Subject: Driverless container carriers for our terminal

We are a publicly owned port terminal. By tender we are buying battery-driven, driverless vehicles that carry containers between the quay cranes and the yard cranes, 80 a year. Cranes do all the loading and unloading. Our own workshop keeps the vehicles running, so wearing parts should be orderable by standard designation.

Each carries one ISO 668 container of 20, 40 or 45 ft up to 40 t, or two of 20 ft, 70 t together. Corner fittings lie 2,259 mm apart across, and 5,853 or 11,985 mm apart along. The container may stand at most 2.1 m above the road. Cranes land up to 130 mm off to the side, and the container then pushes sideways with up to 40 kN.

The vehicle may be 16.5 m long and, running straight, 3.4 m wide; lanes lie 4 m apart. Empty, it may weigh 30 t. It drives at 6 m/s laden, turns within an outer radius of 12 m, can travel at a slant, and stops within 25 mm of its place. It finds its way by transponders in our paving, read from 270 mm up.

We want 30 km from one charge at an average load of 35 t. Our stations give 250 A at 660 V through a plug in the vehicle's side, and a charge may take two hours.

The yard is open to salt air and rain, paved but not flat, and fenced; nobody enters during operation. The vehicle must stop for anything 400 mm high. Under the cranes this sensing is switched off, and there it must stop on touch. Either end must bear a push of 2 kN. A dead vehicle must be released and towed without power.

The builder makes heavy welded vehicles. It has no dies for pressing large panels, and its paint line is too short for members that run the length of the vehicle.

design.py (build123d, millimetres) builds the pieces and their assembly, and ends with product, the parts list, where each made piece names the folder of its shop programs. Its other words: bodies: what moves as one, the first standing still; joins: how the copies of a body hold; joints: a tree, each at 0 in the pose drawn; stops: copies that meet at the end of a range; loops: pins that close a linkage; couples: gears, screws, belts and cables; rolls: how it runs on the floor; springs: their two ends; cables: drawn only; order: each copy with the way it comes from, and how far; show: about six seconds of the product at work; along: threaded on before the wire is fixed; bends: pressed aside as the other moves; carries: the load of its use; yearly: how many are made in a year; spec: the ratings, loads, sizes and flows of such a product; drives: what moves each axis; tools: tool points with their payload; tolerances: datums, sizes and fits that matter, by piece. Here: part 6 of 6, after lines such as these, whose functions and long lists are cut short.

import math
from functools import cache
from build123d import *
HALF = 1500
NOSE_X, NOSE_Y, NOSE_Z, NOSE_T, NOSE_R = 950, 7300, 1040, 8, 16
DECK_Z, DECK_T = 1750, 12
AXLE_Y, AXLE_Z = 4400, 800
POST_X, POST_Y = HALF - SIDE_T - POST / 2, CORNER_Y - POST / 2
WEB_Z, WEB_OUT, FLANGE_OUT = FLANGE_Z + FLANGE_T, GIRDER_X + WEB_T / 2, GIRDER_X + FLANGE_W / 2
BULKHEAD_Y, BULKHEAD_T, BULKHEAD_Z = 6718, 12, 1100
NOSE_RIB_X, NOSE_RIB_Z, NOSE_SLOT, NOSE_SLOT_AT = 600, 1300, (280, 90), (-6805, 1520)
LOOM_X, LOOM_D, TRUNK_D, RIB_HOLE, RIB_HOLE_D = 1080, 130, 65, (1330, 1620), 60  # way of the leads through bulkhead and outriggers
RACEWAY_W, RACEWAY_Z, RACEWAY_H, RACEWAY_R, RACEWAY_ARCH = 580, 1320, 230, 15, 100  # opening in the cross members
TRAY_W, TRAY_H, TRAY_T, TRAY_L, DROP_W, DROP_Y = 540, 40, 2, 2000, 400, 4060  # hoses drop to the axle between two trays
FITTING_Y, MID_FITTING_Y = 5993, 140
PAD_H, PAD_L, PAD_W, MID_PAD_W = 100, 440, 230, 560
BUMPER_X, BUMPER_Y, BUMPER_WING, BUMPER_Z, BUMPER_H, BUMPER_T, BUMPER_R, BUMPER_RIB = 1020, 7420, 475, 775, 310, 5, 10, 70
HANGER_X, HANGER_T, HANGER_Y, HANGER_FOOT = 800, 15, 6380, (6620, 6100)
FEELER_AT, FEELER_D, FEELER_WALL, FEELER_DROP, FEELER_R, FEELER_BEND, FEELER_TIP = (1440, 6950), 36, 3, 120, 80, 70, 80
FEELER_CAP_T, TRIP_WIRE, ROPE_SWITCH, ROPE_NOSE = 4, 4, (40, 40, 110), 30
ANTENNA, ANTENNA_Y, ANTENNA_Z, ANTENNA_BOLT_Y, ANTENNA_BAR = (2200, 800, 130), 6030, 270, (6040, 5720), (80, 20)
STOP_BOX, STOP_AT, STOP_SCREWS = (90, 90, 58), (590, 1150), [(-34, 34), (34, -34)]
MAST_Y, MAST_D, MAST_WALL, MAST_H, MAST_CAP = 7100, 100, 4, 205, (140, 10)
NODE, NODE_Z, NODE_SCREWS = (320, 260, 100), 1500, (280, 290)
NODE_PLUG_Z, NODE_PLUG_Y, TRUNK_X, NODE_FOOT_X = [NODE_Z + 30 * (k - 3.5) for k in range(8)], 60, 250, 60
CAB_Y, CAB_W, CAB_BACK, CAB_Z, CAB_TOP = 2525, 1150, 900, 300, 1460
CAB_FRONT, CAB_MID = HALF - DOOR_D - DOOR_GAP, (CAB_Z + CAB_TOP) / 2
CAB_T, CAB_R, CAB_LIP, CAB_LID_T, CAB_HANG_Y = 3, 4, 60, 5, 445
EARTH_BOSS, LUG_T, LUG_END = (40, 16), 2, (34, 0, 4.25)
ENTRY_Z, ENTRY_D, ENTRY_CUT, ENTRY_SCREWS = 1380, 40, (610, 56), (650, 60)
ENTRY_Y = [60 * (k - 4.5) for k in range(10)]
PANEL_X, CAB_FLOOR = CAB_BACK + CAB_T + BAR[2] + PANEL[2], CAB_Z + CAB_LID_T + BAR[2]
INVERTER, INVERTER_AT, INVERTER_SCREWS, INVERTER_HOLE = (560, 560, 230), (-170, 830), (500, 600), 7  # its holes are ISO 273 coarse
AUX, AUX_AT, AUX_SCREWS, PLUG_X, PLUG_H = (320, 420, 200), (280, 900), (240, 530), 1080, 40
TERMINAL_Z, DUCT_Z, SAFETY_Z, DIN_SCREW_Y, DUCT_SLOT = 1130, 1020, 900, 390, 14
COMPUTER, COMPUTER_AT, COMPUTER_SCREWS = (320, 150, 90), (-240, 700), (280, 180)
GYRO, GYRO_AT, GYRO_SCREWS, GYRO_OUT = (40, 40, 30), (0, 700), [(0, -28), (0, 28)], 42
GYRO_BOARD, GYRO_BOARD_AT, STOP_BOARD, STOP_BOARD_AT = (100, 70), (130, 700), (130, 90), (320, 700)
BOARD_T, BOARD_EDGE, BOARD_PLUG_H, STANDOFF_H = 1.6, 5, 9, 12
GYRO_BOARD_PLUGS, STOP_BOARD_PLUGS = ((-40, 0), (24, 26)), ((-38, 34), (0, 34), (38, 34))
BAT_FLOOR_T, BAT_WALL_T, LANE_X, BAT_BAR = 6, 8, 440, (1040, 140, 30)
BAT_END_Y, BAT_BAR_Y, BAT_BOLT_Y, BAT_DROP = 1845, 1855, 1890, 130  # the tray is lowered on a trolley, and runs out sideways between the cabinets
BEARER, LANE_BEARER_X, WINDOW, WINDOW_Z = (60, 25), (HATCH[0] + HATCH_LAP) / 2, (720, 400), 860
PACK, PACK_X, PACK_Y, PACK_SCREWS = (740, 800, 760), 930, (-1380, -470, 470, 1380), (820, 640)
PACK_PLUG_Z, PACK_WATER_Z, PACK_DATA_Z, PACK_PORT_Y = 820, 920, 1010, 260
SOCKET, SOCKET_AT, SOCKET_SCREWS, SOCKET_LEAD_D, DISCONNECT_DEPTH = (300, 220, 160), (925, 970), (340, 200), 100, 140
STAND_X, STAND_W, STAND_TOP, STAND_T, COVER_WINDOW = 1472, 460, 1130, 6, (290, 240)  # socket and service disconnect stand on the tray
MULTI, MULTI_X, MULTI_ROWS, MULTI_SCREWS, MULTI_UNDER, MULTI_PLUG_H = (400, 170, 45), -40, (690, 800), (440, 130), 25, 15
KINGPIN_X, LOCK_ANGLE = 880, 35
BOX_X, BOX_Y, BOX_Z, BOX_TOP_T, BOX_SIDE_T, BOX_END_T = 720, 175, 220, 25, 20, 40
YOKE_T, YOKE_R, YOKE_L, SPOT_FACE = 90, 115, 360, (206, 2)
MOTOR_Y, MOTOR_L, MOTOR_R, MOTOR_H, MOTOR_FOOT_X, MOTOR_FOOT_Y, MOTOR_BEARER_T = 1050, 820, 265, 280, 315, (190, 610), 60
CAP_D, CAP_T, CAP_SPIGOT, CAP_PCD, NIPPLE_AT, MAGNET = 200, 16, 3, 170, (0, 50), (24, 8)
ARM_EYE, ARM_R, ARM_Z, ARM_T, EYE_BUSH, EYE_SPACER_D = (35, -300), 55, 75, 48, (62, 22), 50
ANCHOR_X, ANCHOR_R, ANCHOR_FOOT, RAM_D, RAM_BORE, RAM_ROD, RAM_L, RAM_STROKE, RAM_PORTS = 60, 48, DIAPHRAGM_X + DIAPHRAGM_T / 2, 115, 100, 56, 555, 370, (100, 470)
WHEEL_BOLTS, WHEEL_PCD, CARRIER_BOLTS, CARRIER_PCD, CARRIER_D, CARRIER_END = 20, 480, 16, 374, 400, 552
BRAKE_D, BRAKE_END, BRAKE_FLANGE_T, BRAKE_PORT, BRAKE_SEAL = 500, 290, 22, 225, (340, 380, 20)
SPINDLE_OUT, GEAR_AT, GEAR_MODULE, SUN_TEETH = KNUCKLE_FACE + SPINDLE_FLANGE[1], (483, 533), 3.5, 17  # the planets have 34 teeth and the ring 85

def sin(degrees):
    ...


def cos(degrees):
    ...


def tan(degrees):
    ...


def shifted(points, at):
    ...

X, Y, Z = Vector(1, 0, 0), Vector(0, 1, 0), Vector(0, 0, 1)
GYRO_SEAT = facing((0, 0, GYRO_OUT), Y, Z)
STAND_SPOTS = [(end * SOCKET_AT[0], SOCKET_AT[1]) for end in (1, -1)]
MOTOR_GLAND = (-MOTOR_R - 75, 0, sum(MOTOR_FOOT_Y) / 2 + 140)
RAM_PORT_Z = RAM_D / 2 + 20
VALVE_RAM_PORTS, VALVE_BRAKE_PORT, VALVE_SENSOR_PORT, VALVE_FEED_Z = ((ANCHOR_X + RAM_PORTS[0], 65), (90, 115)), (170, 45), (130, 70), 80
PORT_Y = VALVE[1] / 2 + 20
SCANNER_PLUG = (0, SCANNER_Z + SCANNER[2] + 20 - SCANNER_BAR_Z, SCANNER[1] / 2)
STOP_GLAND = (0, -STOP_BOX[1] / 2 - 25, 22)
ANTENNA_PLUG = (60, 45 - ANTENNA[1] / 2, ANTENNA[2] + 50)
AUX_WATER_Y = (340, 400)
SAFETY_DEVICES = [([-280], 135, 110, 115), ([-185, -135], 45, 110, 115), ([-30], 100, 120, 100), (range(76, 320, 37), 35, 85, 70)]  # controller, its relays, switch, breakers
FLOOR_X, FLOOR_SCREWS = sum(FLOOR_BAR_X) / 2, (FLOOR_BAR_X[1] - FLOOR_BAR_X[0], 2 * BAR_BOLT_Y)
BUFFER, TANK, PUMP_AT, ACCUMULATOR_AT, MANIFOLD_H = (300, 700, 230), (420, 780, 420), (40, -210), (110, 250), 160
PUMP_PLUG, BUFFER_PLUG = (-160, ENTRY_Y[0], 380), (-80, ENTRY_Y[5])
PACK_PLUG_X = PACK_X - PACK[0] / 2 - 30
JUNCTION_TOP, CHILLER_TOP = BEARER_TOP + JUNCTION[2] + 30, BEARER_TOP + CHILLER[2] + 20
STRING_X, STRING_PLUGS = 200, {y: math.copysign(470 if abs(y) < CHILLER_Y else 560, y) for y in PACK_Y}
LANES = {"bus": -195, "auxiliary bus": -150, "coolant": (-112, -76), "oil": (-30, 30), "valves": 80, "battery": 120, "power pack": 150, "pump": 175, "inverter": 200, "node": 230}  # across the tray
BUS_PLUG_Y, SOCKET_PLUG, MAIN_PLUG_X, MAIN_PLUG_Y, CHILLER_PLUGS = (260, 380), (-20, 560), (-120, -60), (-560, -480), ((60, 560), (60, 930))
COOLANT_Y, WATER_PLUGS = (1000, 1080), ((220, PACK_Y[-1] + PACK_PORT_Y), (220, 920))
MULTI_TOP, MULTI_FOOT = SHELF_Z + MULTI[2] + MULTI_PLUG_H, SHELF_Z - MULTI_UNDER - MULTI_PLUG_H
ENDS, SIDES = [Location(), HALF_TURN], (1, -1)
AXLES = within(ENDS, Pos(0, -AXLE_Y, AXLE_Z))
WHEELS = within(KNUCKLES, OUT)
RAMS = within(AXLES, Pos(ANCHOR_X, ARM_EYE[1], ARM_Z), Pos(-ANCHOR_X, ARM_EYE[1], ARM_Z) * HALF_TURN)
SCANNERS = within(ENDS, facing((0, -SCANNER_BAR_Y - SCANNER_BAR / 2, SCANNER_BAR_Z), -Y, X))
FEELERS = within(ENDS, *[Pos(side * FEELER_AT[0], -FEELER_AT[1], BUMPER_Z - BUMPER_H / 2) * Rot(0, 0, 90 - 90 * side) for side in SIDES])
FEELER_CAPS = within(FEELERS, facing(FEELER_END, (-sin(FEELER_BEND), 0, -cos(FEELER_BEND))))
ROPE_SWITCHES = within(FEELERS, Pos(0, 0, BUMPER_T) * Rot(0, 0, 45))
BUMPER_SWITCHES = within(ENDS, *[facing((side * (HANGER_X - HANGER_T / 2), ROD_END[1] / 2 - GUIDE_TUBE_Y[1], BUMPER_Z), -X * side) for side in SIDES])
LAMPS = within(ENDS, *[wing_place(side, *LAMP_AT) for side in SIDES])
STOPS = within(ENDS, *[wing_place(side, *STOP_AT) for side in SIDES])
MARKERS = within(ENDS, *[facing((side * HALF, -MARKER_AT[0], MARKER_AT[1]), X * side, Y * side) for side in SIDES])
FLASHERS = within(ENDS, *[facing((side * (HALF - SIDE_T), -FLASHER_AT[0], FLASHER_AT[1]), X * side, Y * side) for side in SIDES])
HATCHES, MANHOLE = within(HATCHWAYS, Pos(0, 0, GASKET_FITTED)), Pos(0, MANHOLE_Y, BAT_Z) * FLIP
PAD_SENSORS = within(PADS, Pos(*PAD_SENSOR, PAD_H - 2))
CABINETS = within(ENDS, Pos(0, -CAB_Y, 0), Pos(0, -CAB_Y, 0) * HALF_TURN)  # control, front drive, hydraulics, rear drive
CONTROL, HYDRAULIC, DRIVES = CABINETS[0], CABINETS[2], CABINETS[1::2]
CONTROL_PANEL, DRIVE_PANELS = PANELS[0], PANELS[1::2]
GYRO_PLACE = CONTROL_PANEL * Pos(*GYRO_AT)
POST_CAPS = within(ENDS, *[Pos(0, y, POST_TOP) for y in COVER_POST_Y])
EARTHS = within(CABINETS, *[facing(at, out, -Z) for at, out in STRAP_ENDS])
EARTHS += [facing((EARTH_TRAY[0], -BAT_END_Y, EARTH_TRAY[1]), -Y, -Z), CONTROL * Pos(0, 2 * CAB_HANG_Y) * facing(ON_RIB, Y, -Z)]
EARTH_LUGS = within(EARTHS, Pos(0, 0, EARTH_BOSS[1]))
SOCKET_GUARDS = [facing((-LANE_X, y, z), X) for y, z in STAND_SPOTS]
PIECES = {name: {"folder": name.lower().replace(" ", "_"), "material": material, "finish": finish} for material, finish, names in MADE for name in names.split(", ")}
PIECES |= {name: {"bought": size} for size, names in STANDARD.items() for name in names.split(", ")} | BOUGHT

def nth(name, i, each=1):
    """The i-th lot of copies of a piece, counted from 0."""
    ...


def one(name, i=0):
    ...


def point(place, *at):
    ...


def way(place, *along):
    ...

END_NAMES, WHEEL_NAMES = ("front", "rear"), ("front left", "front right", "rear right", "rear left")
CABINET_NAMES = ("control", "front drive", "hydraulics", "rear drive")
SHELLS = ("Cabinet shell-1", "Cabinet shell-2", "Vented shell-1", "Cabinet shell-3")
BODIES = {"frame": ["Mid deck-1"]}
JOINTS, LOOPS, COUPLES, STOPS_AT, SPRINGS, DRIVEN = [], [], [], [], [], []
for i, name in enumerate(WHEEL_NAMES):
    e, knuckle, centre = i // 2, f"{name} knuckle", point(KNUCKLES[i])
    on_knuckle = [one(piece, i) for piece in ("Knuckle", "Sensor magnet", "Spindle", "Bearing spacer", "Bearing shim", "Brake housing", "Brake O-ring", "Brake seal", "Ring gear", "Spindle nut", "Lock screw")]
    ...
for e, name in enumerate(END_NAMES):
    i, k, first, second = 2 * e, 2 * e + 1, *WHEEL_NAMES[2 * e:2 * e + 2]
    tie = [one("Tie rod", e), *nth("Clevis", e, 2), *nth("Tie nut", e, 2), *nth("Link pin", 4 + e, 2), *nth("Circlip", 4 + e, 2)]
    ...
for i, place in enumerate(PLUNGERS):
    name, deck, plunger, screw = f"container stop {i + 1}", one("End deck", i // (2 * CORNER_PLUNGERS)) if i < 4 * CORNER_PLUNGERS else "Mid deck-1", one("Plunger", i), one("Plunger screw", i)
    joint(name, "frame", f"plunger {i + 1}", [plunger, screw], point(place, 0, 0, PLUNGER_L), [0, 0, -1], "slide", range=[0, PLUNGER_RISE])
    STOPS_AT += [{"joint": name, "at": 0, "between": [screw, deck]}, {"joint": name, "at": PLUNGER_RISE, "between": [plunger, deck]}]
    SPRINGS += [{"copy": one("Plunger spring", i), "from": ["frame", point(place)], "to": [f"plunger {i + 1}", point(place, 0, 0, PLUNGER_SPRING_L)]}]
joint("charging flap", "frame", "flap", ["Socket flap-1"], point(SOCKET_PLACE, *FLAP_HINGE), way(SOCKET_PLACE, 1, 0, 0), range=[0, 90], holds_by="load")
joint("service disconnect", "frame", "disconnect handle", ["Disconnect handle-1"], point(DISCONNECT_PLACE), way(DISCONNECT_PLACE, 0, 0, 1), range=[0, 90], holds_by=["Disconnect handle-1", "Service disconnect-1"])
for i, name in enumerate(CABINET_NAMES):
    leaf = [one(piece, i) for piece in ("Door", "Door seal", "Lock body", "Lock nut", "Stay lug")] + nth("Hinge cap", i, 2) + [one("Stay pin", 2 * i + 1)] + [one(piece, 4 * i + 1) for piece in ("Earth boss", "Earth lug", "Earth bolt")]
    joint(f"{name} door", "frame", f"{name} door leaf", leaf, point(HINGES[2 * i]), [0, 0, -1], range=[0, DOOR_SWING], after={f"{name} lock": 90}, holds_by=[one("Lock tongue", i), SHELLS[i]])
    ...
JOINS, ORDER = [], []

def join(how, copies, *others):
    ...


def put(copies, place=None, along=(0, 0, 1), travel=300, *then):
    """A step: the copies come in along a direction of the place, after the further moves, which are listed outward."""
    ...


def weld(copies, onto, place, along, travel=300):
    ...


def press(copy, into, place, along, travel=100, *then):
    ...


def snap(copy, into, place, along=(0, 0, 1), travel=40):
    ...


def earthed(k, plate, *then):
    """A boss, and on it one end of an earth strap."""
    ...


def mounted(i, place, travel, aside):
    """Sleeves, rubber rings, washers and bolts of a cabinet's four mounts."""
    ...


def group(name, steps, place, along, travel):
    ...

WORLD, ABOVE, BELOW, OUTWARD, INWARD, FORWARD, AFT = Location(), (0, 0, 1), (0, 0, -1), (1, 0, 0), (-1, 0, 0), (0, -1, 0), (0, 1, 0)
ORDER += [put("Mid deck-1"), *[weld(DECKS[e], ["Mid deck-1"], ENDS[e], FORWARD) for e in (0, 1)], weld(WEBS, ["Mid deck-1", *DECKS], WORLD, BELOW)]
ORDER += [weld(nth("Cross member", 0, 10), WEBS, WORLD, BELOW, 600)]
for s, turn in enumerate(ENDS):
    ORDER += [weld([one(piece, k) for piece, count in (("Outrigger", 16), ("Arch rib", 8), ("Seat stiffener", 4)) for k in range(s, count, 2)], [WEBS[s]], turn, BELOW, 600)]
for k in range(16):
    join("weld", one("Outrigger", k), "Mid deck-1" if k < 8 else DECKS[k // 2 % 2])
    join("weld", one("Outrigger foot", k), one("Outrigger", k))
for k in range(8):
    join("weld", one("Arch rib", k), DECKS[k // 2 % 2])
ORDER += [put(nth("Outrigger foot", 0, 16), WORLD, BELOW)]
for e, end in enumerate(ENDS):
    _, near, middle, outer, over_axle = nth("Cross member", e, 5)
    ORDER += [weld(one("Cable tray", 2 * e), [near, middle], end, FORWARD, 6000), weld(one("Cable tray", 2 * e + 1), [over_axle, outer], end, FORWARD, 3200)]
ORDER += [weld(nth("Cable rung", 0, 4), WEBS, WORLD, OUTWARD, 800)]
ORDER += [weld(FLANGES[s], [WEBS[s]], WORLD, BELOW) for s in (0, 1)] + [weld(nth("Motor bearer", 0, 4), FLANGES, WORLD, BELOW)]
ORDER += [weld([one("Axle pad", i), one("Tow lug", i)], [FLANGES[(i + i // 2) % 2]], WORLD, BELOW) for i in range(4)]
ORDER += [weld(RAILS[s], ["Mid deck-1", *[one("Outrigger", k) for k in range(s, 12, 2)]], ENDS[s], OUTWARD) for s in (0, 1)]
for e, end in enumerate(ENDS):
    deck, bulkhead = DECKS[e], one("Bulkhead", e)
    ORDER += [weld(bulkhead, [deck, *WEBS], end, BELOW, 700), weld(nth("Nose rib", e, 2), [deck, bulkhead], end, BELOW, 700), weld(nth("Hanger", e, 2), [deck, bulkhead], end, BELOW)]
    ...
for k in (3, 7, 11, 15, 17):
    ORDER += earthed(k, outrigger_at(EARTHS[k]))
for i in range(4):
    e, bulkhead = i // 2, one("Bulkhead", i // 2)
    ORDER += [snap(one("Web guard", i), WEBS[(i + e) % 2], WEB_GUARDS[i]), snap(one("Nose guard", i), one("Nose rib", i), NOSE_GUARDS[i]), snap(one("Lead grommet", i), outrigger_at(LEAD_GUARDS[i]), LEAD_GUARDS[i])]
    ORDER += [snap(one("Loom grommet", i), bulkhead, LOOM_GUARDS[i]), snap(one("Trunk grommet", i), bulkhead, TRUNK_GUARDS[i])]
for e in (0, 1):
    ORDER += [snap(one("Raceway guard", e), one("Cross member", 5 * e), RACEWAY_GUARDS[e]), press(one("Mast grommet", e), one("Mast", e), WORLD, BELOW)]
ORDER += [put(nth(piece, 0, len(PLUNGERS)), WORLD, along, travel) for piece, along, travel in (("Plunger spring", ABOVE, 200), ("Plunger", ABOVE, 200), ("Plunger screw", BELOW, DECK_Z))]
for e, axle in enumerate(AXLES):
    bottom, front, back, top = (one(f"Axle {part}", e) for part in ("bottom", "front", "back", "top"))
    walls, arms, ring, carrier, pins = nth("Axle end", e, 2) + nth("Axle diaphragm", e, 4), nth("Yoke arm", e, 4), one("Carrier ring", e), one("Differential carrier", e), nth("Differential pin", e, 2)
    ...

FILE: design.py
for i, cabinet in enumerate(CABINETS):
    floor, shell, door = one("Cabinet floor", i), SHELLS[i], one("Door", i)
    steps = [put(floor), weld(shell, [floor], cabinet, ABOVE), weld(nth("Cabinet sill", i, 2), [shell], cabinet, OUTWARD)]
    if i != 2:
        steps += [weld(nth("Cabinet bar", min(i, 2), 2), [shell], cabinet, ABOVE, 1100)]
    if i % 2 == 0:
        steps += [weld(nth("Cabinet bar", 3 + i // 2, 2), [floor], cabinet, ABOVE, 1200)]
    steps += [weld(nth("Hinge eye", i, 2), [shell], cabinet, OUTWARD)]  # set by a gauge, and welded before the paint
    steps += [weld(one("Cabinet roof", i), [shell], cabinet, ABOVE), *earthed(4 * i, shell, (0, -300, 0)), *earthed(4 * i + 2, shell), snap(one("Drain valve", i), floor, cabinet, BELOW)]
    steps += [put(one("Cable entry", i), cabinet, INWARD), put(nth("Entry screw", i, 4), cabinet, OUTWARD, 50, (0, 0, -100), (700, 0, 0)), put(nth("Cabinet mount", i, 4), cabinet)]
    ORDER += group(f"{CABINET_NAMES[i]} cabinet", steps, cabinet, BELOW, 1300) + mounted(i, cabinet, 150, (700, 0, 0))
    if i == 0:
        steps = [put("Control plate-1"), put(["Terminal row-1", "Wire duct-1", "Safety controller-1", "Gyro bracket-1", "Vehicle computer-1", *nth("Standoff", 0, 8)], cabinet, OUTWARD)]
        steps += [put(["Gyro board-1", "Stop board-1", "Gyro-1"], cabinet, OUTWARD), put(nth("Rail screw", 0, 6) + nth("Gyro screw", 0, 2) + nth("Board screw", 0, 8) + nth("Unit screw", 4, 4), cabinet, OUTWARD, 150)]
        steps += [put(nth("Gyro screw", 1, 2), cabinet, ABOVE, 60, (200, 0, 0))]
    elif i != 2:
        steps = [put(one("Drive plate", i // 2)), put([one("Traction inverter", i // 2), ("Converter-1", "Pump inverter-1")[i // 2]], cabinet, OUTWARD), put(nth("Unit screw", i // 2, 8), cabinet, OUTWARD)]
    if i != 2:
        ORDER += group(f"{CABINET_NAMES[i]} plate", steps, cabinet, OUTWARD, 700) + [put(nth("Plate bolt", min(i, 2), 4), cabinet, OUTWARD, 50)]
    lift_in = cabinet, ABOVE, 80, (700, 0, 0)
    if i == 0:
        ORDER += [put("Buffer battery-1", *lift_in), put(nth("Floor bolt", 0, 4), *lift_in)]
    if i == 2:
        steps = [put("Oil tank-1"), put(["Pump motor-1", "Accumulator-1"], cabinet)]
        steps += [put([one("Pump bolt", k) for k in bolts], cabinet, ABOVE, 50, (400 * side, 0, 0)) for bolts, side in (((0, 3), 1), ((1, 2), -1))]
        ORDER += [{"group": "power pack", "steps": steps}, put("@power pack", *lift_in), put(nth("Floor bolt", 1, 4), *lift_in)]
    join("glue", one("Door seal", i), door)
    steps = [put(door), weld(nth("Hinge cap", i, 2), [door], cabinet, FORWARD), weld(one("Stay lug", i), [door], cabinet, INWARD), *earthed(4 * i + 1, door)]
    steps += [put(one("Door seal", i), cabinet, INWARD), put([one("Lock body", i), one("Lock handle", i)], cabinet, OUTWARD, 60)]
    steps += [put(one(piece, i), cabinet, INWARD, 60) for piece in ("Lock nut", "Lock tongue", "Tongue screw")]
    steps += [put([one("Stay sleeve", i), one("Stay slide", i)], cabinet, INWARD), put(one("Stay post", i), cabinet, INWARD), put(nth("Stay pin", i, 2), cabinet, ABOVE, 40)]
    # The door is offered up with the stay's post over the sill, hooked behind the shell by its tongue, lowered, swung shut and pinned
    swung = {"turn": {"at": point(cabinet, CAB_FRONT - CAB_T, CAB_W / 2 - CAB_LIP, 0), "axis": [0, 0, 1], "angle": 1.5}}
    ORDER += [{"group": f"{CABINET_NAMES[i]} door", "steps": steps}, put(f"@{CABINET_NAMES[i]} door", cabinet, ABOVE, 65, (0, -25, 0), (200, 0, 0)) | swung]
    ORDER += [press(one("Hinge pin", k), one("Hinge eye", k), cabinet, ABOVE, 105, (100, 0, 0)) for k in (2 * i, 2 * i + 1)] + [put(one("Stay bolt", i), cabinet, BELOW, 60)]

TRAY_ENDS, TRAY_WALLS = nth("Tray end", 0, 2), nth("Tray wall", 0, 2)
steps = [put("Tray floor-1"), weld(nth("Pack bearer", 0, 4) + nth("Lane bearer", 0, 2) + nth("Tray sill", 0, 2), ["Tray floor-1"], WORLD, ABOVE), weld(TRAY_WALLS, ["Tray floor-1"], WORLD, ABOVE)]
for e, end in enumerate(ENDS):
    steps += [weld(TRAY_ENDS[e], ["Tray floor-1", *TRAY_WALLS, *nth("Tray sill", 0, 2)], end, FORWARD), weld(one("Tray bar", e), [TRAY_ENDS[e], *TRAY_WALLS], end, ABOVE), weld(nth("Cover post", e, 3), [one("Tray sill", e)], end, ABOVE)]
for k in range(len(POST_CAPS)):
    steps += [weld(one("Post cap", k), [one("Cover post", k)], WORLD, ABOVE), press(one("Cover pin", k), one("Post cap", k), WORLD, ABOVE)]
steps += [weld(nth("Socket stand", 0, 2), ["Tray sill-2"], WORLD, ABOVE), weld("Coupling shelf-1", TRAY_WALLS, WORLD, ABOVE)] + earthed(16, TRAY_ENDS[0])
steps += [snap(one("Socket grommet", k), TRAY_WALLS[1], place) for k, place in enumerate(SOCKET_GUARDS)] + [put("Hatch-5", MANHOLE), put(nth("Manhole screw", 0, 6), MANHOLE)]
steps += [put(nth("Battery pack", 0, 8), WORLD, ABOVE, 1000), put("Junction box-1", WORLD, ABOVE, 30, (0, -50, 0), (0, 0, 1000)), put("Chiller-1", WORLD, ABOVE, 30, (0, 40, 0), (0, 0, 1000))]
steps += [put(nth("Pack bolt", 0, 40), WORLD, ABOVE, 50), put("Battery coupling-1", WORLD), put(nth("Coupling bolt", 0, 4), WORLD)]
steps += [put(parts, WORLD, INWARD) for parts in (["Charging socket-1", "Socket flap-1"], ["Service disconnect-1", "Disconnect handle-1"], nth("Socket screw", 0, 8))]
ORDER += [{"group": "battery", "steps": steps}, put("@battery", WORLD, BELOW, BAT_DROP, (2 * HALF + 100, 0, 0)), put(nth("Tray bolt", 0, 8), WORLD, BELOW, 80)]
ORDER += [put(cover, end, OUTWARD) for cover, end in zip(("Battery cover-1", "Charging cover-1"), ENDS)]
ORDER += [put(nth("Cover screw", e, 9), ENDS[e], OUTWARD, 50) for e in (0, 1)]

for e, end in enumerate(ENDS):
    face, ribs = one("Bumper face", e), [one("Bumper rib", e), one("Bumper top rib", e)]
    ORDER += [put(one("End node", e), end, BELOW, 700), put(nth("Node bolt", e, 4), end, FORWARD, 150, (0, 0, -1500))]
    steps = [put(face), weld(ribs, [face], end, AFT, 600), weld(nth("Feeler arm", e, 2), ribs[:1], end, BELOW)]
    for i, side in enumerate(SIDES, 2 * e):
        from_under, sleeve = (100, (150 * side, 0, 0), (0, 0, -800)), one("Rod sleeve", i)
        steps += [weld(one("Feeler cap", i), [one("Feeler arm", i)], FEELER_CAPS[i], ABOVE, 50), put(one("Rope switch", i), end, ABOVE, 50, (-200 * side, 200, 0))]
        join("press", one("Rod pin", i), sleeve)
        rod = [put(one("Spring seat", i)), weld(sleeve, [one("Spring seat", i)], end, AFT), put(one("Bumper rod", i), end, AFT, 400), press(one("Rod pin", i), one("Bumper rod", i), end, OUTWARD)]
        rod += [put(one(piece, i), end, AFT, 900) for piece in ("Bumper spring", "Stop washer")]
        ORDER += [press(one("Rod bush", 2 * i), one("Guide tube", i), end, FORWARD), press(one("Rod bush", 2 * i + 1), one("Guide tube", i), end, AFT, *from_under), put(one("Bumper switch", i), BUMPER_SWITCHES[i], travel=50)]
        ORDER += group(f"bumper rod {i + 1}", rod, end, FORWARD, 600)
    ORDER += group(f"{END_NAMES[e]} bumper", steps, end, FORWARD, 600)
    ORDER += [put(nth("Pivot screw", e, 2), end, ABOVE, 40), put(nth("Lower pivot screw", e, 2), end, BELOW, 40)]
    ORDER += [put(one(piece, i), end, AFT, 60, (150 * side, 0, 0), (0, 0, -800)) for i, side in enumerate(SIDES, 2 * e) for piece in ("Rod end", "Rod bolt")]
    ORDER += [put(one("Transponder antenna", e), end, BELOW), put(nth("Antenna bolt", e, 4), end, ABOVE, 60)]
    ORDER += [put(one("Laser scanner", e), end, FORWARD), put(nth("Scanner screw", e, 2), end, FORWARD)]
    ORDER += [put([one("Radio aerial", e), *nth("Hatch gasket", e, 2), *nth("Container sensor", e, 2)], end), put(nth("Hatch", e, 2), end), put(nth("Hatch screw", e, 12), end)]
    for i in (2 * e, 2 * e + 1):  # set just under the pad's face, with thread locker
        join("glue", one("Container sensor", i), one("Corner pad", i))
for i, wheel in enumerate(WHEELS):
    for k, (places, parts) in enumerate(((LAMPS, ["Head lamp"]), (MARKERS, ["Marker lamp"]), (FLASHERS, ["Flasher"]), (STOPS, ["Stop box", "Stop head"]))):
        ORDER += [put([one(part, i) for part in parts], places[i], travel=100), put(nth("Lamp screw", 4 * k + i, 2), places[i], travel=100)]
    ORDER += [put([one("Rim", i), one("Tyre", i)], wheel, travel=600), put(nth("Wheel bolt", i, WHEEL_BOLTS), wheel)]

# ---- Cables and hoses
# 660 V, 1000 A: eight packs in parallel -> 630 A main fuses in the junction box -> service disconnect in the side (four single cores of 300 mm2, good for 700 A, out and back) ->
#   precharge, two main contactors, branch fuses -> battery coupling -> two traction inverters (2 x 70 mm2, 400 A peak each), pump inverter (2 x 25 mm2, 90 A),
#   converter and chiller (2 x 10 mm2, 13 A): 463 A rated, 903 A for the seconds of a start.
# The charging socket (250 A) has two contactors of its own in the junction box. They close only when its pilot contacts find the charger, which also stops the drives.
# 460 V three-phase: each traction inverter -> its motor (4 x 70 mm2), whose encoder it reads; pump inverter -> pump motor (4 x 25 mm2). The chiller cools all three inverters.
# 24 V, 100 A: converter and buffer battery -> terminal row -> breakers -> computer, safety controller, both boards, valve blocks and end nodes.
# 5 V, 0.2 A: gyro board -> gyro, which it samples at 50 Hz for the computer.
# Each end node switches its lamps and flashers, feeds antenna, aerial and laser scanner, and reads the scanner and two each of stop buttons, bumper switches, rope switches and container sensors.
# A container counts as seated only while both sensors of its end see it, from 45 mm outboard of its place to 75 inboard; else the vehicle waits for the crane to land it again.
#   The rows of stops hold it, and keep it on its pads, from 120 outboard to 95 inboard.
# Each valve block reads its two angle sensors, steers both cylinders and releases both wheel brakes. The power pack reports pressure, level and temperature.
# The vehicle works in a fenced yard that nobody enters while it runs. Its scanners look for obstacles over 320 high, across the 161 degrees between the corner posts.
# Their field grows with the speed, to 18 m at 6 m/s; laden, the vehicle stops in 13.3 m with 0.3 s of delay.
# Where the field is muted, the safety controller holds the speed to 0.25 m/s: the bumper trips after 15 of its 120 mm, and the laden vehicle stands 95 mm further on.
# Stop: scanners, buttons, bumper and rope switches -> end node -> safety controller -> stop board. Its relays open safe torque off on the three inverters,
#   the main contactors and the brake valves, so that the springs apply the brakes. These lines run in the control cables.
# The 660 V rail floats, watched by the insulation monitor. Straps of 16 mm2 bond doors, cabinets and battery tray to the frame; each motor is earthed by its fourth core.
# The main switch in the control cabinet takes the 24 V from the contactors of all packs. Each cable is drawn as one sheath round its cores
CABLES = []
POWER, SIGNAL, HOSE, COOLANT, EARTH = "orange rubber", "black rubber", "black rubber", "blue rubber", "green plastic"
BUS_D, MOTOR_D, STRING_D, SUPPLY_D, AUX_D, CONTROL_D, LEAD_D, OIL_D, RAM_HOSE_D, BRAKE_HOSE_D, WATER_D = 34, 36, 22, 20, 14, 12, 7, 30, 20, 14, 24
MAIN_D, MAIN_PITCH, PUMP_D, NODE_FOOT_Z = 34, 36, 26, NODE_Z - NODE[1] / 2 - 20
BUS_RUN_Z, COOLANT_RUN_Z = (945, 880), (860, 905)
ANTENNA_LEAD_X, SWITCH_LEAD_X, ROPE_LEAD_Z = 530, 560, 1100  # these leads pass beside and over the tow line and its shackle
TRAY_FLOOR, OVERPASS_Z, LINK_Z, PLUG_Z = RACEWAY_Z + TRAY_T, ENTRY_Z + 60, ENTRY_Z - 80, INVERTER_AT[1] + INVERTER[1] / 2 + PLUG_H


def through(place, *points):
    return [(place * Pos(*p)).position for p in points]


def laid(d, corners_of, body="frame"):
    """Points and directions along a line whose corners are rounded to four diameters, or as far as they fit."""
    line = [Vector(p) for p in corners_of]
    ways, spans = [(b - a).normalized() for a, b in zip(line, line[1:])], [(b - a).length for a, b in zip(line, line[1:])]
    room = [span / (1 if k in (0, len(spans) - 1) else 2) for k, span in enumerate(spans)]
    stations = [(line[0], ways[0])]
    for k, corner in enumerate(line[1:-1]):
        back = min(4 * d * tan(ways[k].get_angle(ways[k + 1]) / 2), room[k], room[k + 1])
        stations += [(corner - ways[k] * back, ways[k]), (corner + ways[k + 1] * back, ways[k + 1])]
    stations += [(line[-1], ways[-1])]
    stations = stations[:1] + [b for a, b in zip(stations, stations[1:]) if (b[0] - a[0]).length > 0.1]
    return [[body, [round(v, 2) for v in at], [round(v, 4) for v in heading]] for at, heading in stations]


def cable(d, finish, line, body="frame", moving=None):
    """moving: the body and the line of a hose's far end; the hose hangs free between the two lines."""
    CABLES.append({"d": d, "finish": finish, "through": laid(d, line, body) + (laid(d, moving[1], moving[0]) if moving else [])})


def out_of(cabinet, lane, x, z):
    """Up from a plug in a cabinet, to the height of its cable entry."""
    return through(cabinet, (x, ENTRY_Y[lane], z), (x, ENTRY_Y[lane], ENTRY_Z))

def stepped_up(line):
    """Rises between cabinet and girder, to pass over the other cables."""
    side, y = math.copysign(1, line[-1].X), line[-1].Y
    return line + [Vector(side * (CAB_BACK - 120), y, ENTRY_Z), Vector(side * (FLANGE_OUT + 40), y, OVERPASS_Z)]


def into_tray(line, d, x, heading):
    """Across the spine to a lane, then along it and down onto the tray."""
    y, z = line[-1].Y, line[-1].Z
    level = 4 * d + 30 if z < OVERPASS_Z else 480
    return line + [Vector(x, y, z), Vector(x, y + heading * level, z), Vector(x, y + heading * (level + 8 * d), TRAY_FLOOR + d / 2)]


def into_tray_steeply(line, d, x, heading):
    y = line[-1].Y
    return line + [Vector(x, y, ENTRY_Z), Vector(x, y + heading * (4 * d + 100), TRAY_FLOOR + d / 2)]


def down_to_coupling(d, x, row):
    return [Vector(x, MULTI_ROWS[row], z) for z in (TRAY_FLOOR + d / 2, MULTI_TOP)]


def up_to_coupling(x, row, y, start, run):
    """From a plug in the tray, along at the height of run, and up into the coupling."""
    return [(x, y, start), (x, y, run), (x, MULTI_ROWS[row], run), (x, MULTI_ROWS[row], MULTI_FOOT)]


def from_unit(cabinet, lane):
    return out_of(cabinet, lane, PLUG_X, PLUG_Z)


def round_the_plugs(first, last, x, z):
    return [(PLUG_X, first, PLUG_Z), (PLUG_X, first, z), (x, first, z), (x, last, z), (PLUG_X, last, z)]


def from_terminal(lane):
    return out_of(CONTROL, lane, PANEL_X + 40, TERMINAL_Z + 35)


def from_tank(lane):
    return stepped_up(out_of(HYDRAULIC, lane, PLUG_X, CAB_FLOOR + TANK[2] + MANIFOLD_H + 25))


def to_valves(d, x, heading):
    y, z = heading * (DROP_Y + 20), AXLE_Z + BOX_Z + VALVE_FEED_Z
    return [Vector(x, y, TRAY_FLOOR + d / 2), Vector(x, y, z), Vector(x, heading * (AXLE_Y - PORT_Y), z)]


def from_node(side, plug, x):
    return [(side * across, -BULKHEAD_Y - BULKHEAD_T - NODE_PLUG_Y, NODE_PLUG_Z[plug]) for across in (NODE[0] / 2 + 20, x)]


# In the battery
for side in SIDES:
    port, loop, run = side * PACK_PLUG_X, side * (LANE_X - 60), side * LANE_BEARER_X
    first, last = PACK_Y[0] - PACK_PORT_Y, PACK_Y[-1] + PACK_PORT_Y
    for y, plug in STRING_PLUGS.items():
        detour = [(loop - side * 20, y, PACK_PLUG_Z), (loop - side * 20, plug, PACK_PLUG_Z)] if y != plug else []
        cable(STRING_D, POWER, [(port, y, PACK_PLUG_Z), *detour, (side * STRING_X, plug, PACK_PLUG_Z), (side * STRING_X, plug, JUNCTION_TOP)])
    for d, finish, z in ((WATER_D, COOLANT, PACK_WATER_Z), (LEAD_D, SIGNAL, PACK_DATA_Z)):
        for a, b in zip(PACK_Y, PACK_Y[1:]):
            cable(d, finish, [(port, a + PACK_PORT_Y, z), (loop, a + PACK_PORT_Y, z), (loop, b - PACK_PORT_Y, z), (port, b - PACK_PORT_Y, z)])
    cable(LEAD_D, SIGNAL, [(port, last, PACK_DATA_Z), (run, last, PACK_DATA_Z), (run, 0, PACK_DATA_Z), (side * STRING_X, 0, PACK_DATA_Z), (side * STRING_X, 0, JUNCTION_TOP)])
    out, back = [(side * x, y) for x, y in WATER_PLUGS]
    cable(WATER_D, COOLANT, [(*out, CHILLER_TOP), (*out, PACK_WATER_Z), (port, last, PACK_WATER_Z)])
    cable(WATER_D, COOLANT, [(port, first, PACK_WATER_Z), (run, first, PACK_WATER_Z), (run, back[1] - 320, PACK_WATER_Z), (*back, PACK_WATER_Z), (*back, CHILLER_TOP)])
cable(AUX_D, POWER, [(*CHILLER_PLUGS[0], JUNCTION_TOP), (*CHILLER_PLUGS[0], PACK_WATER_Z), (*CHILLER_PLUGS[1], PACK_WATER_Z), (*CHILLER_PLUGS[1], CHILLER_TOP)])
from_stands = [(MOTOR_D, SOCKET[2], SOCKET_PLUG, STAND_SPOTS[0])]
for x, outer in zip(MAIN_PLUG_X, (-1, 1)):
    from_stands += [(MAIN_D, DISCONNECT_DEPTH, (x, y), (STAND_SPOTS[1][0] - outer * MAIN_PITCH / 2, SOCKET_AT[1] + upper * MAIN_PITCH / 2)) for y, upper in zip(MAIN_PLUG_Y, (-1, 1))]
for d, depth, plug, (y, z) in from_stands:
    cable(d, POWER, [(depth - STAND_X, y, z), (plug[0], y, z), (*plug, z), (*plug, JUNCTION_TOP)])

# In the rear drive cabinet the coolant goes on through the pump inverter
cable(WATER_D, COOLANT, through(DRIVES[1], *round_the_plugs(ENTRY_Y[5], AUX_WATER_Y[0], PLUG_X + 200, LINK_Z), (PLUG_X, AUX_WATER_Y[0], PLUG_Z)))
from_pump_inverter = through(DRIVES[1], *round_the_plugs(AUX_WATER_Y[1], ENTRY_Y[6], PLUG_X + 240, ENTRY_Z)[:-1])

# Along the spine
for e, (drive, heading) in enumerate(zip(DRIVES, (-1, 1))):
    for d, lane, x in ((BUS_D, 0, LANES["bus"]), ((AUX_D, STRING_D)[e], 8, LANES["auxiliary bus"])):
        cable(d, POWER, into_tray_steeply(from_unit(drive, lane), d, x, -heading) + down_to_coupling(d, x, e))
        cable(d, POWER, up_to_coupling(x, e, BUS_PLUG_Y[e], JUNCTION_TOP, BUS_RUN_Z[e]))
    for line, x in zip((from_unit(drive, 4), from_pump_inverter if e else from_unit(drive, 5)), LANES["coolant"][::-heading]):
        cable(WATER_D, COOLANT, into_tray_steeply(line, WATER_D, x, -heading) + down_to_coupling(WATER_D, x, e))
        cable(WATER_D, COOLANT, up_to_coupling(x, e, COOLANT_Y[e], CHILLER_TOP, COOLANT_RUN_Z[e]))
    for lane, x in zip(((9, 8), (5, 6))[e], LANES["oil"]):
        cable(OIL_D, HOSE, into_tray(from_tank(lane), OIL_D, x, heading) + to_valves(OIL_D, x, heading))
    cable(CONTROL_D, SIGNAL, into_tray(from_terminal(2 + e), CONTROL_D, LANES["valves"], heading) + to_valves(CONTROL_D, LANES["valves"], heading))
    trunk = through(ENDS[e], (-heading * LANES["node"], -HANGER_Y, TRAY_FLOOR + AUX_D / 2), (-heading * TRUNK_X, 120 - BULKHEAD_Y, NODE_PLUG_Z[0]), *from_node(-heading, 0, TRUNK_X)[::-1])
    cable(AUX_D, SIGNAL, into_tray(from_terminal((1, 9)[e]), AUX_D, LANES["node"], heading) + trunk)
cable(SUPPLY_D, SIGNAL, stepped_up(from_terminal(0)) + stepped_up(from_unit(DRIVES[0], 9))[::-1])
cable(CONTROL_D, SIGNAL, stepped_up(from_terminal(6)) + stepped_up(from_unit(DRIVES[0], 3))[::-1])
cable(CONTROL_D, SIGNAL, into_tray(from_terminal(4), CONTROL_D, LANES["battery"], 1) + down_to_coupling(CONTROL_D, LANES["battery"], 0))
cable(CONTROL_D, SIGNAL, up_to_coupling(LANES["battery"], 0, BUS_PLUG_Y[1], JUNCTION_TOP, BUS_RUN_Z[1]))
cable(CONTROL_D, SIGNAL, into_tray(from_terminal(5), CONTROL_D, LANES["power pack"], 1) + into_tray(from_tank(7), CONTROL_D, LANES["power pack"], -1)[::-1])
for terminal, plug, lane in ((7, 7, "pump"), (8, 3, "inverter")):
    cable(CONTROL_D, SIGNAL, into_tray(from_terminal(terminal), CONTROL_D, LANES[lane], 1) + into_tray_steeply(from_unit(DRIVES[1], plug), CONTROL_D, LANES[lane], -1)[::-1])
cable(PUMP_D, POWER, from_unit(DRIVES[1], 9) + out_of(HYDRAULIC, 0, FLOOR_X + PUMP_AT[0] + PUMP_PLUG[0], CAB_FLOOR + TANK[2] + PUMP_PLUG[2])[::-1])

# At each end
for e, (end, axle, drive) in enumerate(zip(ENDS, AXLES, DRIVES)):
    y, gland_y, encoder_y = [-CAB_Y - ENTRY_Y[lane] for lane in (1, 2)], MOTOR_Y + MOTOR_GLAND[2] - AXLE_Y, MOTOR_Y + MOTOR_L + 35 - AXLE_Y
    cable(MOTOR_D, POWER, from_unit(drive, 1) + through(end, (-640, y[0], ENTRY_Z), (-640, y[0], AXLE_Z), (MOTOR_GLAND[0], y[0], AXLE_Z), (MOTOR_GLAND[0], gland_y, AXLE_Z)))
    cable(LEAD_D, SIGNAL, from_unit(drive, 2) + through(end, (-560, y[1], ENTRY_Z), (-560, y[1], AXLE_Z + 150), (-200, y[1], AXLE_Z + 150), (-200, encoder_y, AXLE_Z), (-70, encoder_y, AXLE_Z)))
    for i, side in enumerate(SIDES, 2 * e):
        hand = axle * Pos(0, 0, BOX_Z)
        for (x, z), port in zip(VALVE_RAM_PORTS, RAM_PORTS):
            barrel = through(RAMS[i], (port, 0, RAM_PORT_Z + 15), (port, 0, RAM_PORT_Z))
            line = [(side * x, -PORT_Y, z), (side * x, -PORT_Y - 10, z)] if port == RAM_PORTS[0] else [(side * x, -PORT_Y, z), (side * x, ARM_EYE[1], z), (side * (port - 120), ARM_EYE[1], z)]
            cable(RAM_HOSE_D, HOSE, through(hand, *line), moving=(f"{WHEEL_NAMES[i]} barrel", barrel))
        x, z = VALVE_BRAKE_PORT
        to_loop = through(hand, (side * x, PORT_Y, z), (side * x, BRAKE_PORT, z), (side * (KINGPIN_X - 380), BRAKE_PORT + 70, z), (side * (KINGPIN_X - 330), BRAKE_PORT + 70, z + 200))
        to_brake = through(axle, *[(side * (KINGPIN_X + across), BRAKE_PORT, up) for across, up in ((70, BOX_Z + z + 200), (70, 0), (SPINDLE_OUT - 25, 0))])
        cable(BRAKE_HOSE_D, HOSE, to_loop, moving=(f"{WHEEL_NAMES[i]} knuckle", to_brake))
        (x, z), top = VALVE_SENSOR_PORT, YOKE_T + CAP_T + 40
        cable(LEAD_D, SIGNAL, through(hand, (side * x, PORT_Y, z), (side * x, BOX_Y + 15, z), (side * 540, BOX_Y + 15, z), (side * 540, BOX_Y + 15, top + 60), (side * KINGPIN_X, 0, top + 60), (side * KINGPIN_X, 0, top)))

        def lead(plug, x, *line, far=()):
            cable(LEAD_D, SIGNAL, through(end, *from_node(side, plug, x), *line) + list(far))

        node_y, (hole_x, hole_z), sensor = -BULKHEAD_Y - BULKHEAD_T - NODE_PLUG_Y, RIB_HOLE, PAD_SENSORS[i - 2 * e].position
        antenna_y, antenna_z = ANTENNA_PLUG[1] - ANTENNA_Y, ANTENNA_Z + ANTENNA_PLUG[2]
        lead(1, ANTENNA_LEAD_X, (side * ANTENNA_LEAD_X, node_y, BUMPER_Z), (side * 330, antenna_y - 60, antenna_z + 100), (side * 160, antenna_y, antenna_z), (side * ANTENNA_PLUG[0], antenna_y, antenna_z))
        lead(2, SWITCH_LEAD_X, (side * SWITCH_LEAD_X, node_y, NOSE_Z), far=through(BUMPER_SWITCHES[i], (0, 0, HANGER_X - HANGER_T / 2 - SWITCH_LEAD_X), (0, 0, 40)))
        lead(3, LOOM_X, far=through(STOPS[i], (0, NODE_PLUG_Z[3] - STOP_AT[1], -70), (0, -150, -70), (0, -150, STOP_GLAND[2]), STOP_GLAND))
        lead(4, LOOM_X - 50, far=through(LAMPS[i], (0, 0, -80), (0, 0, 0)))
        lead(5, LOOM_X, (side * LOOM_X, -POST_Y + 100, NODE_PLUG_Z[5]), (side * hole_x, -FITTING_Y - 250, hole_z - 5), (side * hole_x, 200 - FITTING_Y, hole_z - 5), far=through(FLASHERS[i], (0, 0, -160), (0, 0, 0)))
        lead(6, LOOM_X, (side * LOOM_X, -HANGER_Y, NODE_PLUG_Z[6]), far=through(MARKERS[i], (0, 0, -300), (0, 0, 0)))
        past_rib = [(side * hole_x, -FITTING_Y - 300, hole_z + 15), (side * hole_x, sensor.Y, hole_z + 15)] if sensor.Y > -FITTING_Y else []
        lead(7, LOOM_X, (side * LOOM_X, -POST_Y + 50, NODE_PLUG_Z[7]), *past_rib, (sensor.X, sensor.Y, hole_z + 15), far=through(PAD_SENSORS[i], (0, 0, -75)))
        from_foot = through(end, (side * NODE_FOOT_X, node_y, NODE_FOOT_Z), (side * NODE_FOOT_X, node_y, ROPE_LEAD_Z + 100), (side * 200, node_y - 130, ROPE_LEAD_Z), (side * NOSE_RIB_X, node_y - 130, ROPE_LEAD_Z))
        to_switch = through(ROPE_SWITCHES[i], *[(x, 0, ROPE_SWITCH[2] + up) for x, up in ((0, 0), (0, 120))])
        along_wing = to_switch[-1] + Vector(way(end, -200 * side, -200, 0))
        cable(LEAD_D, SIGNAL, from_foot, moving=(f"{END_NAMES[e]} bumper bar", [along_wing, *to_switch[::-1]]))
    cable(LEAD_D, SIGNAL, through(end, (0, node_y, NODE_FOOT_Z), (0, node_y, BUMPER_Z)) + through(SCANNERS[e], Vector(SCANNER_PLUG) + Y * 100, SCANNER_PLUG))
    free = 2 * e - 1  # the side on which the trunk cable leaves a socket free
    cable(LEAD_D, SIGNAL, through(end, *from_node(free, 0, TRUNK_X), (free * TRUNK_X, -MAST_Y, NODE_PLUG_Z[0]), (0, -MAST_Y, NODE_PLUG_Z[0]), (0, -MAST_Y, DECK_Z + MAST_H + MAST_CAP[1] - 18)))
    bow = [(FEELER_R * (cos(angle) - 1), 0, -FEELER_DROP - FEELER_R * sin(angle)) for angle in range(0, FEELER_BEND + 1, FEELER_BEND // 2)]
    first, second = [through(FEELERS[i], (0, 0, BUMPER_T - ROPE_NOSE), *bow) + through(FEELER_CAPS[i], (0, 0, 20)) for i in (2 * e, 2 * e + 1)]
    cable(TRIP_WIRE, "stainless steel", first + second[::-1], f"{END_NAMES[e]} bumper bar")

# In the control cabinet
ON_BOARD, WIRE_H, (CONTROLLER, _, SWITCH, BREAKERS) = STANDOFF_H + BOARD_T + BOARD_PLUG_H, 50, SAFETY_DEVICES
for lane, device in ((0, CONTROLLER), (4, SWITCH), (7, BREAKERS)):
    cable(LEAD_D, SIGNAL, through(CONTROL_PANEL, (ENTRY_Y[lane], TERMINAL_Z - 35, 35), (ENTRY_Y[lane], SAFETY_Z + device[2] / 2, 35)))
for x in (-60, 0, 60):
    cable(LEAD_D, SIGNAL, through(CONTROL_PANEL, (COMPUTER_AT[0] + x, COMPUTER_AT[1] + COMPUTER[1] / 2 + 20, WIRE_H), (COMPUTER_AT[0] + x, SAFETY_Z - CONTROLLER[2] / 2, WIRE_H)))
x, y = shifted(GYRO_BOARD_PLUGS, GYRO_BOARD_AT)[0]
cable(4, SIGNAL, through(GYRO_PLACE * GYRO_SEAT, (0, 0, GYRO[2]), (0, 0, GYRO[2] + 30)) + through(CONTROL_PANEL, (x, GYRO_AT[1] + GYRO[2] + 30, GYRO_OUT), (x, y, GYRO_OUT), (x, y, ON_BOARD)))
for (x, y), to in zip(shifted(GYRO_BOARD_PLUGS[1:], GYRO_BOARD_AT) + shifted(STOP_BOARD_PLUGS, STOP_BOARD_AT), BREAKERS[0][3:]):
    foot = SAFETY_Z - BREAKERS[2] / 2
    cable(LEAD_D, SIGNAL, through(CONTROL_PANEL, (x, y, ON_BOARD), (x, y, WIRE_H), (to, foot - 30, WIRE_H), (to, foot, WIRE_H)))
cable(SUPPLY_D, SIGNAL, through(CONTROL, *[(FLOOR_X + BUFFER_PLUG[0], BUFFER_PLUG[1], z) for z in (CAB_FLOOR + BUFFER[2] + 20, TERMINAL_Z)], (PANEL_X + 67.5, BUFFER_PLUG[1], TERMINAL_Z)))

# Earth straps hang in a loop from their two lugs
for k in range(0, len(EARTHS), 2):
    first, second = [(place * Pos(*LUG_END)).position for place in EARTH_LUGS[k:k + 2]]
    low = min(first.Z, second.Z) - 200
    down, up = [first, Vector(first.X, first.Y, low)], [Vector(second.X, second.Y, low), second]
    if k % 4 == 0 and k < 4 * len(CABINETS):
        cable(LEAD_D, EARTH, down, moving=(f"{CABINET_NAMES[k // 4]} door leaf", up))
    else:
        cable(LEAD_D, EARTH, down + up)

LADEN = 70000  # kg, two 20 ft containers
product = {
    "name": "Battery container AGV",
    "yearly": 80,
    "pieces": PIECES,
    "bodies": BODIES,
    "joins": JOINS,
    "joints": JOINTS,
    "stops": STOPS_AT,
    "loops": LOOPS,
    "couples": COUPLES,
    "springs": SPRINGS,
    "bends": [[one("Joint boot", i), one("Sun shaft", i)] for i in range(4)],
    "drives": DRIVEN,
    "tools": [{"on": "Mid deck-1", "at": [0, 0, DECK_Z + PAD_H], "payload_kg": LADEN}],
    "rolls": {"along": [0, -1, 0], "wheels": [[f"{name} wheel", one("Tyre", i)] for i, name in enumerate(WHEEL_NAMES)]},
    "cables": CABLES,
    "order": ORDER,
    "tolerances": {"together": [["Knuckle", "Spindle"]]},  # each spindle is bolted to its knuckle while the dowel holes are reamed, and the two stay a pair
    "carries": [{"on": nth("Corner pad", 0, 4), "newtons": 9.81 * LADEN / 2}, {"on": nth("Mid pad", 0, 2), "newtons": 9.81 * LADEN / 2}],
    "show": [
        {"move": {"roll": 3000}, "seconds": 2},
        {"move": {"front steering": 20, "rear steering": -20}, "seconds": 1},
        {"move": {"front steering": -20, "rear steering": -20}, "seconds": 2},
        {"move": {"front steering": 0, "rear steering": 0}, "seconds": 1},
        {"move": {"roll": 0}, "seconds": 2},
    ],
    "spec": {"grams": 26000000, "size": [2 * BUMPER_Y, 2 * HALF, None],  # the width is the body's; door handles and marker lamps stand 20 further out
             "volts": 660, "watts": 250000,
             "loads": [{"on": "Mid guide-1", "newtons": 40000, "way": [1, 0, 0]}, {"on": "Bumper face-1", "newtons": 2000, "way": [0, 1, 0]}]},  # a container that slides down a guide; a push on the bumper
}
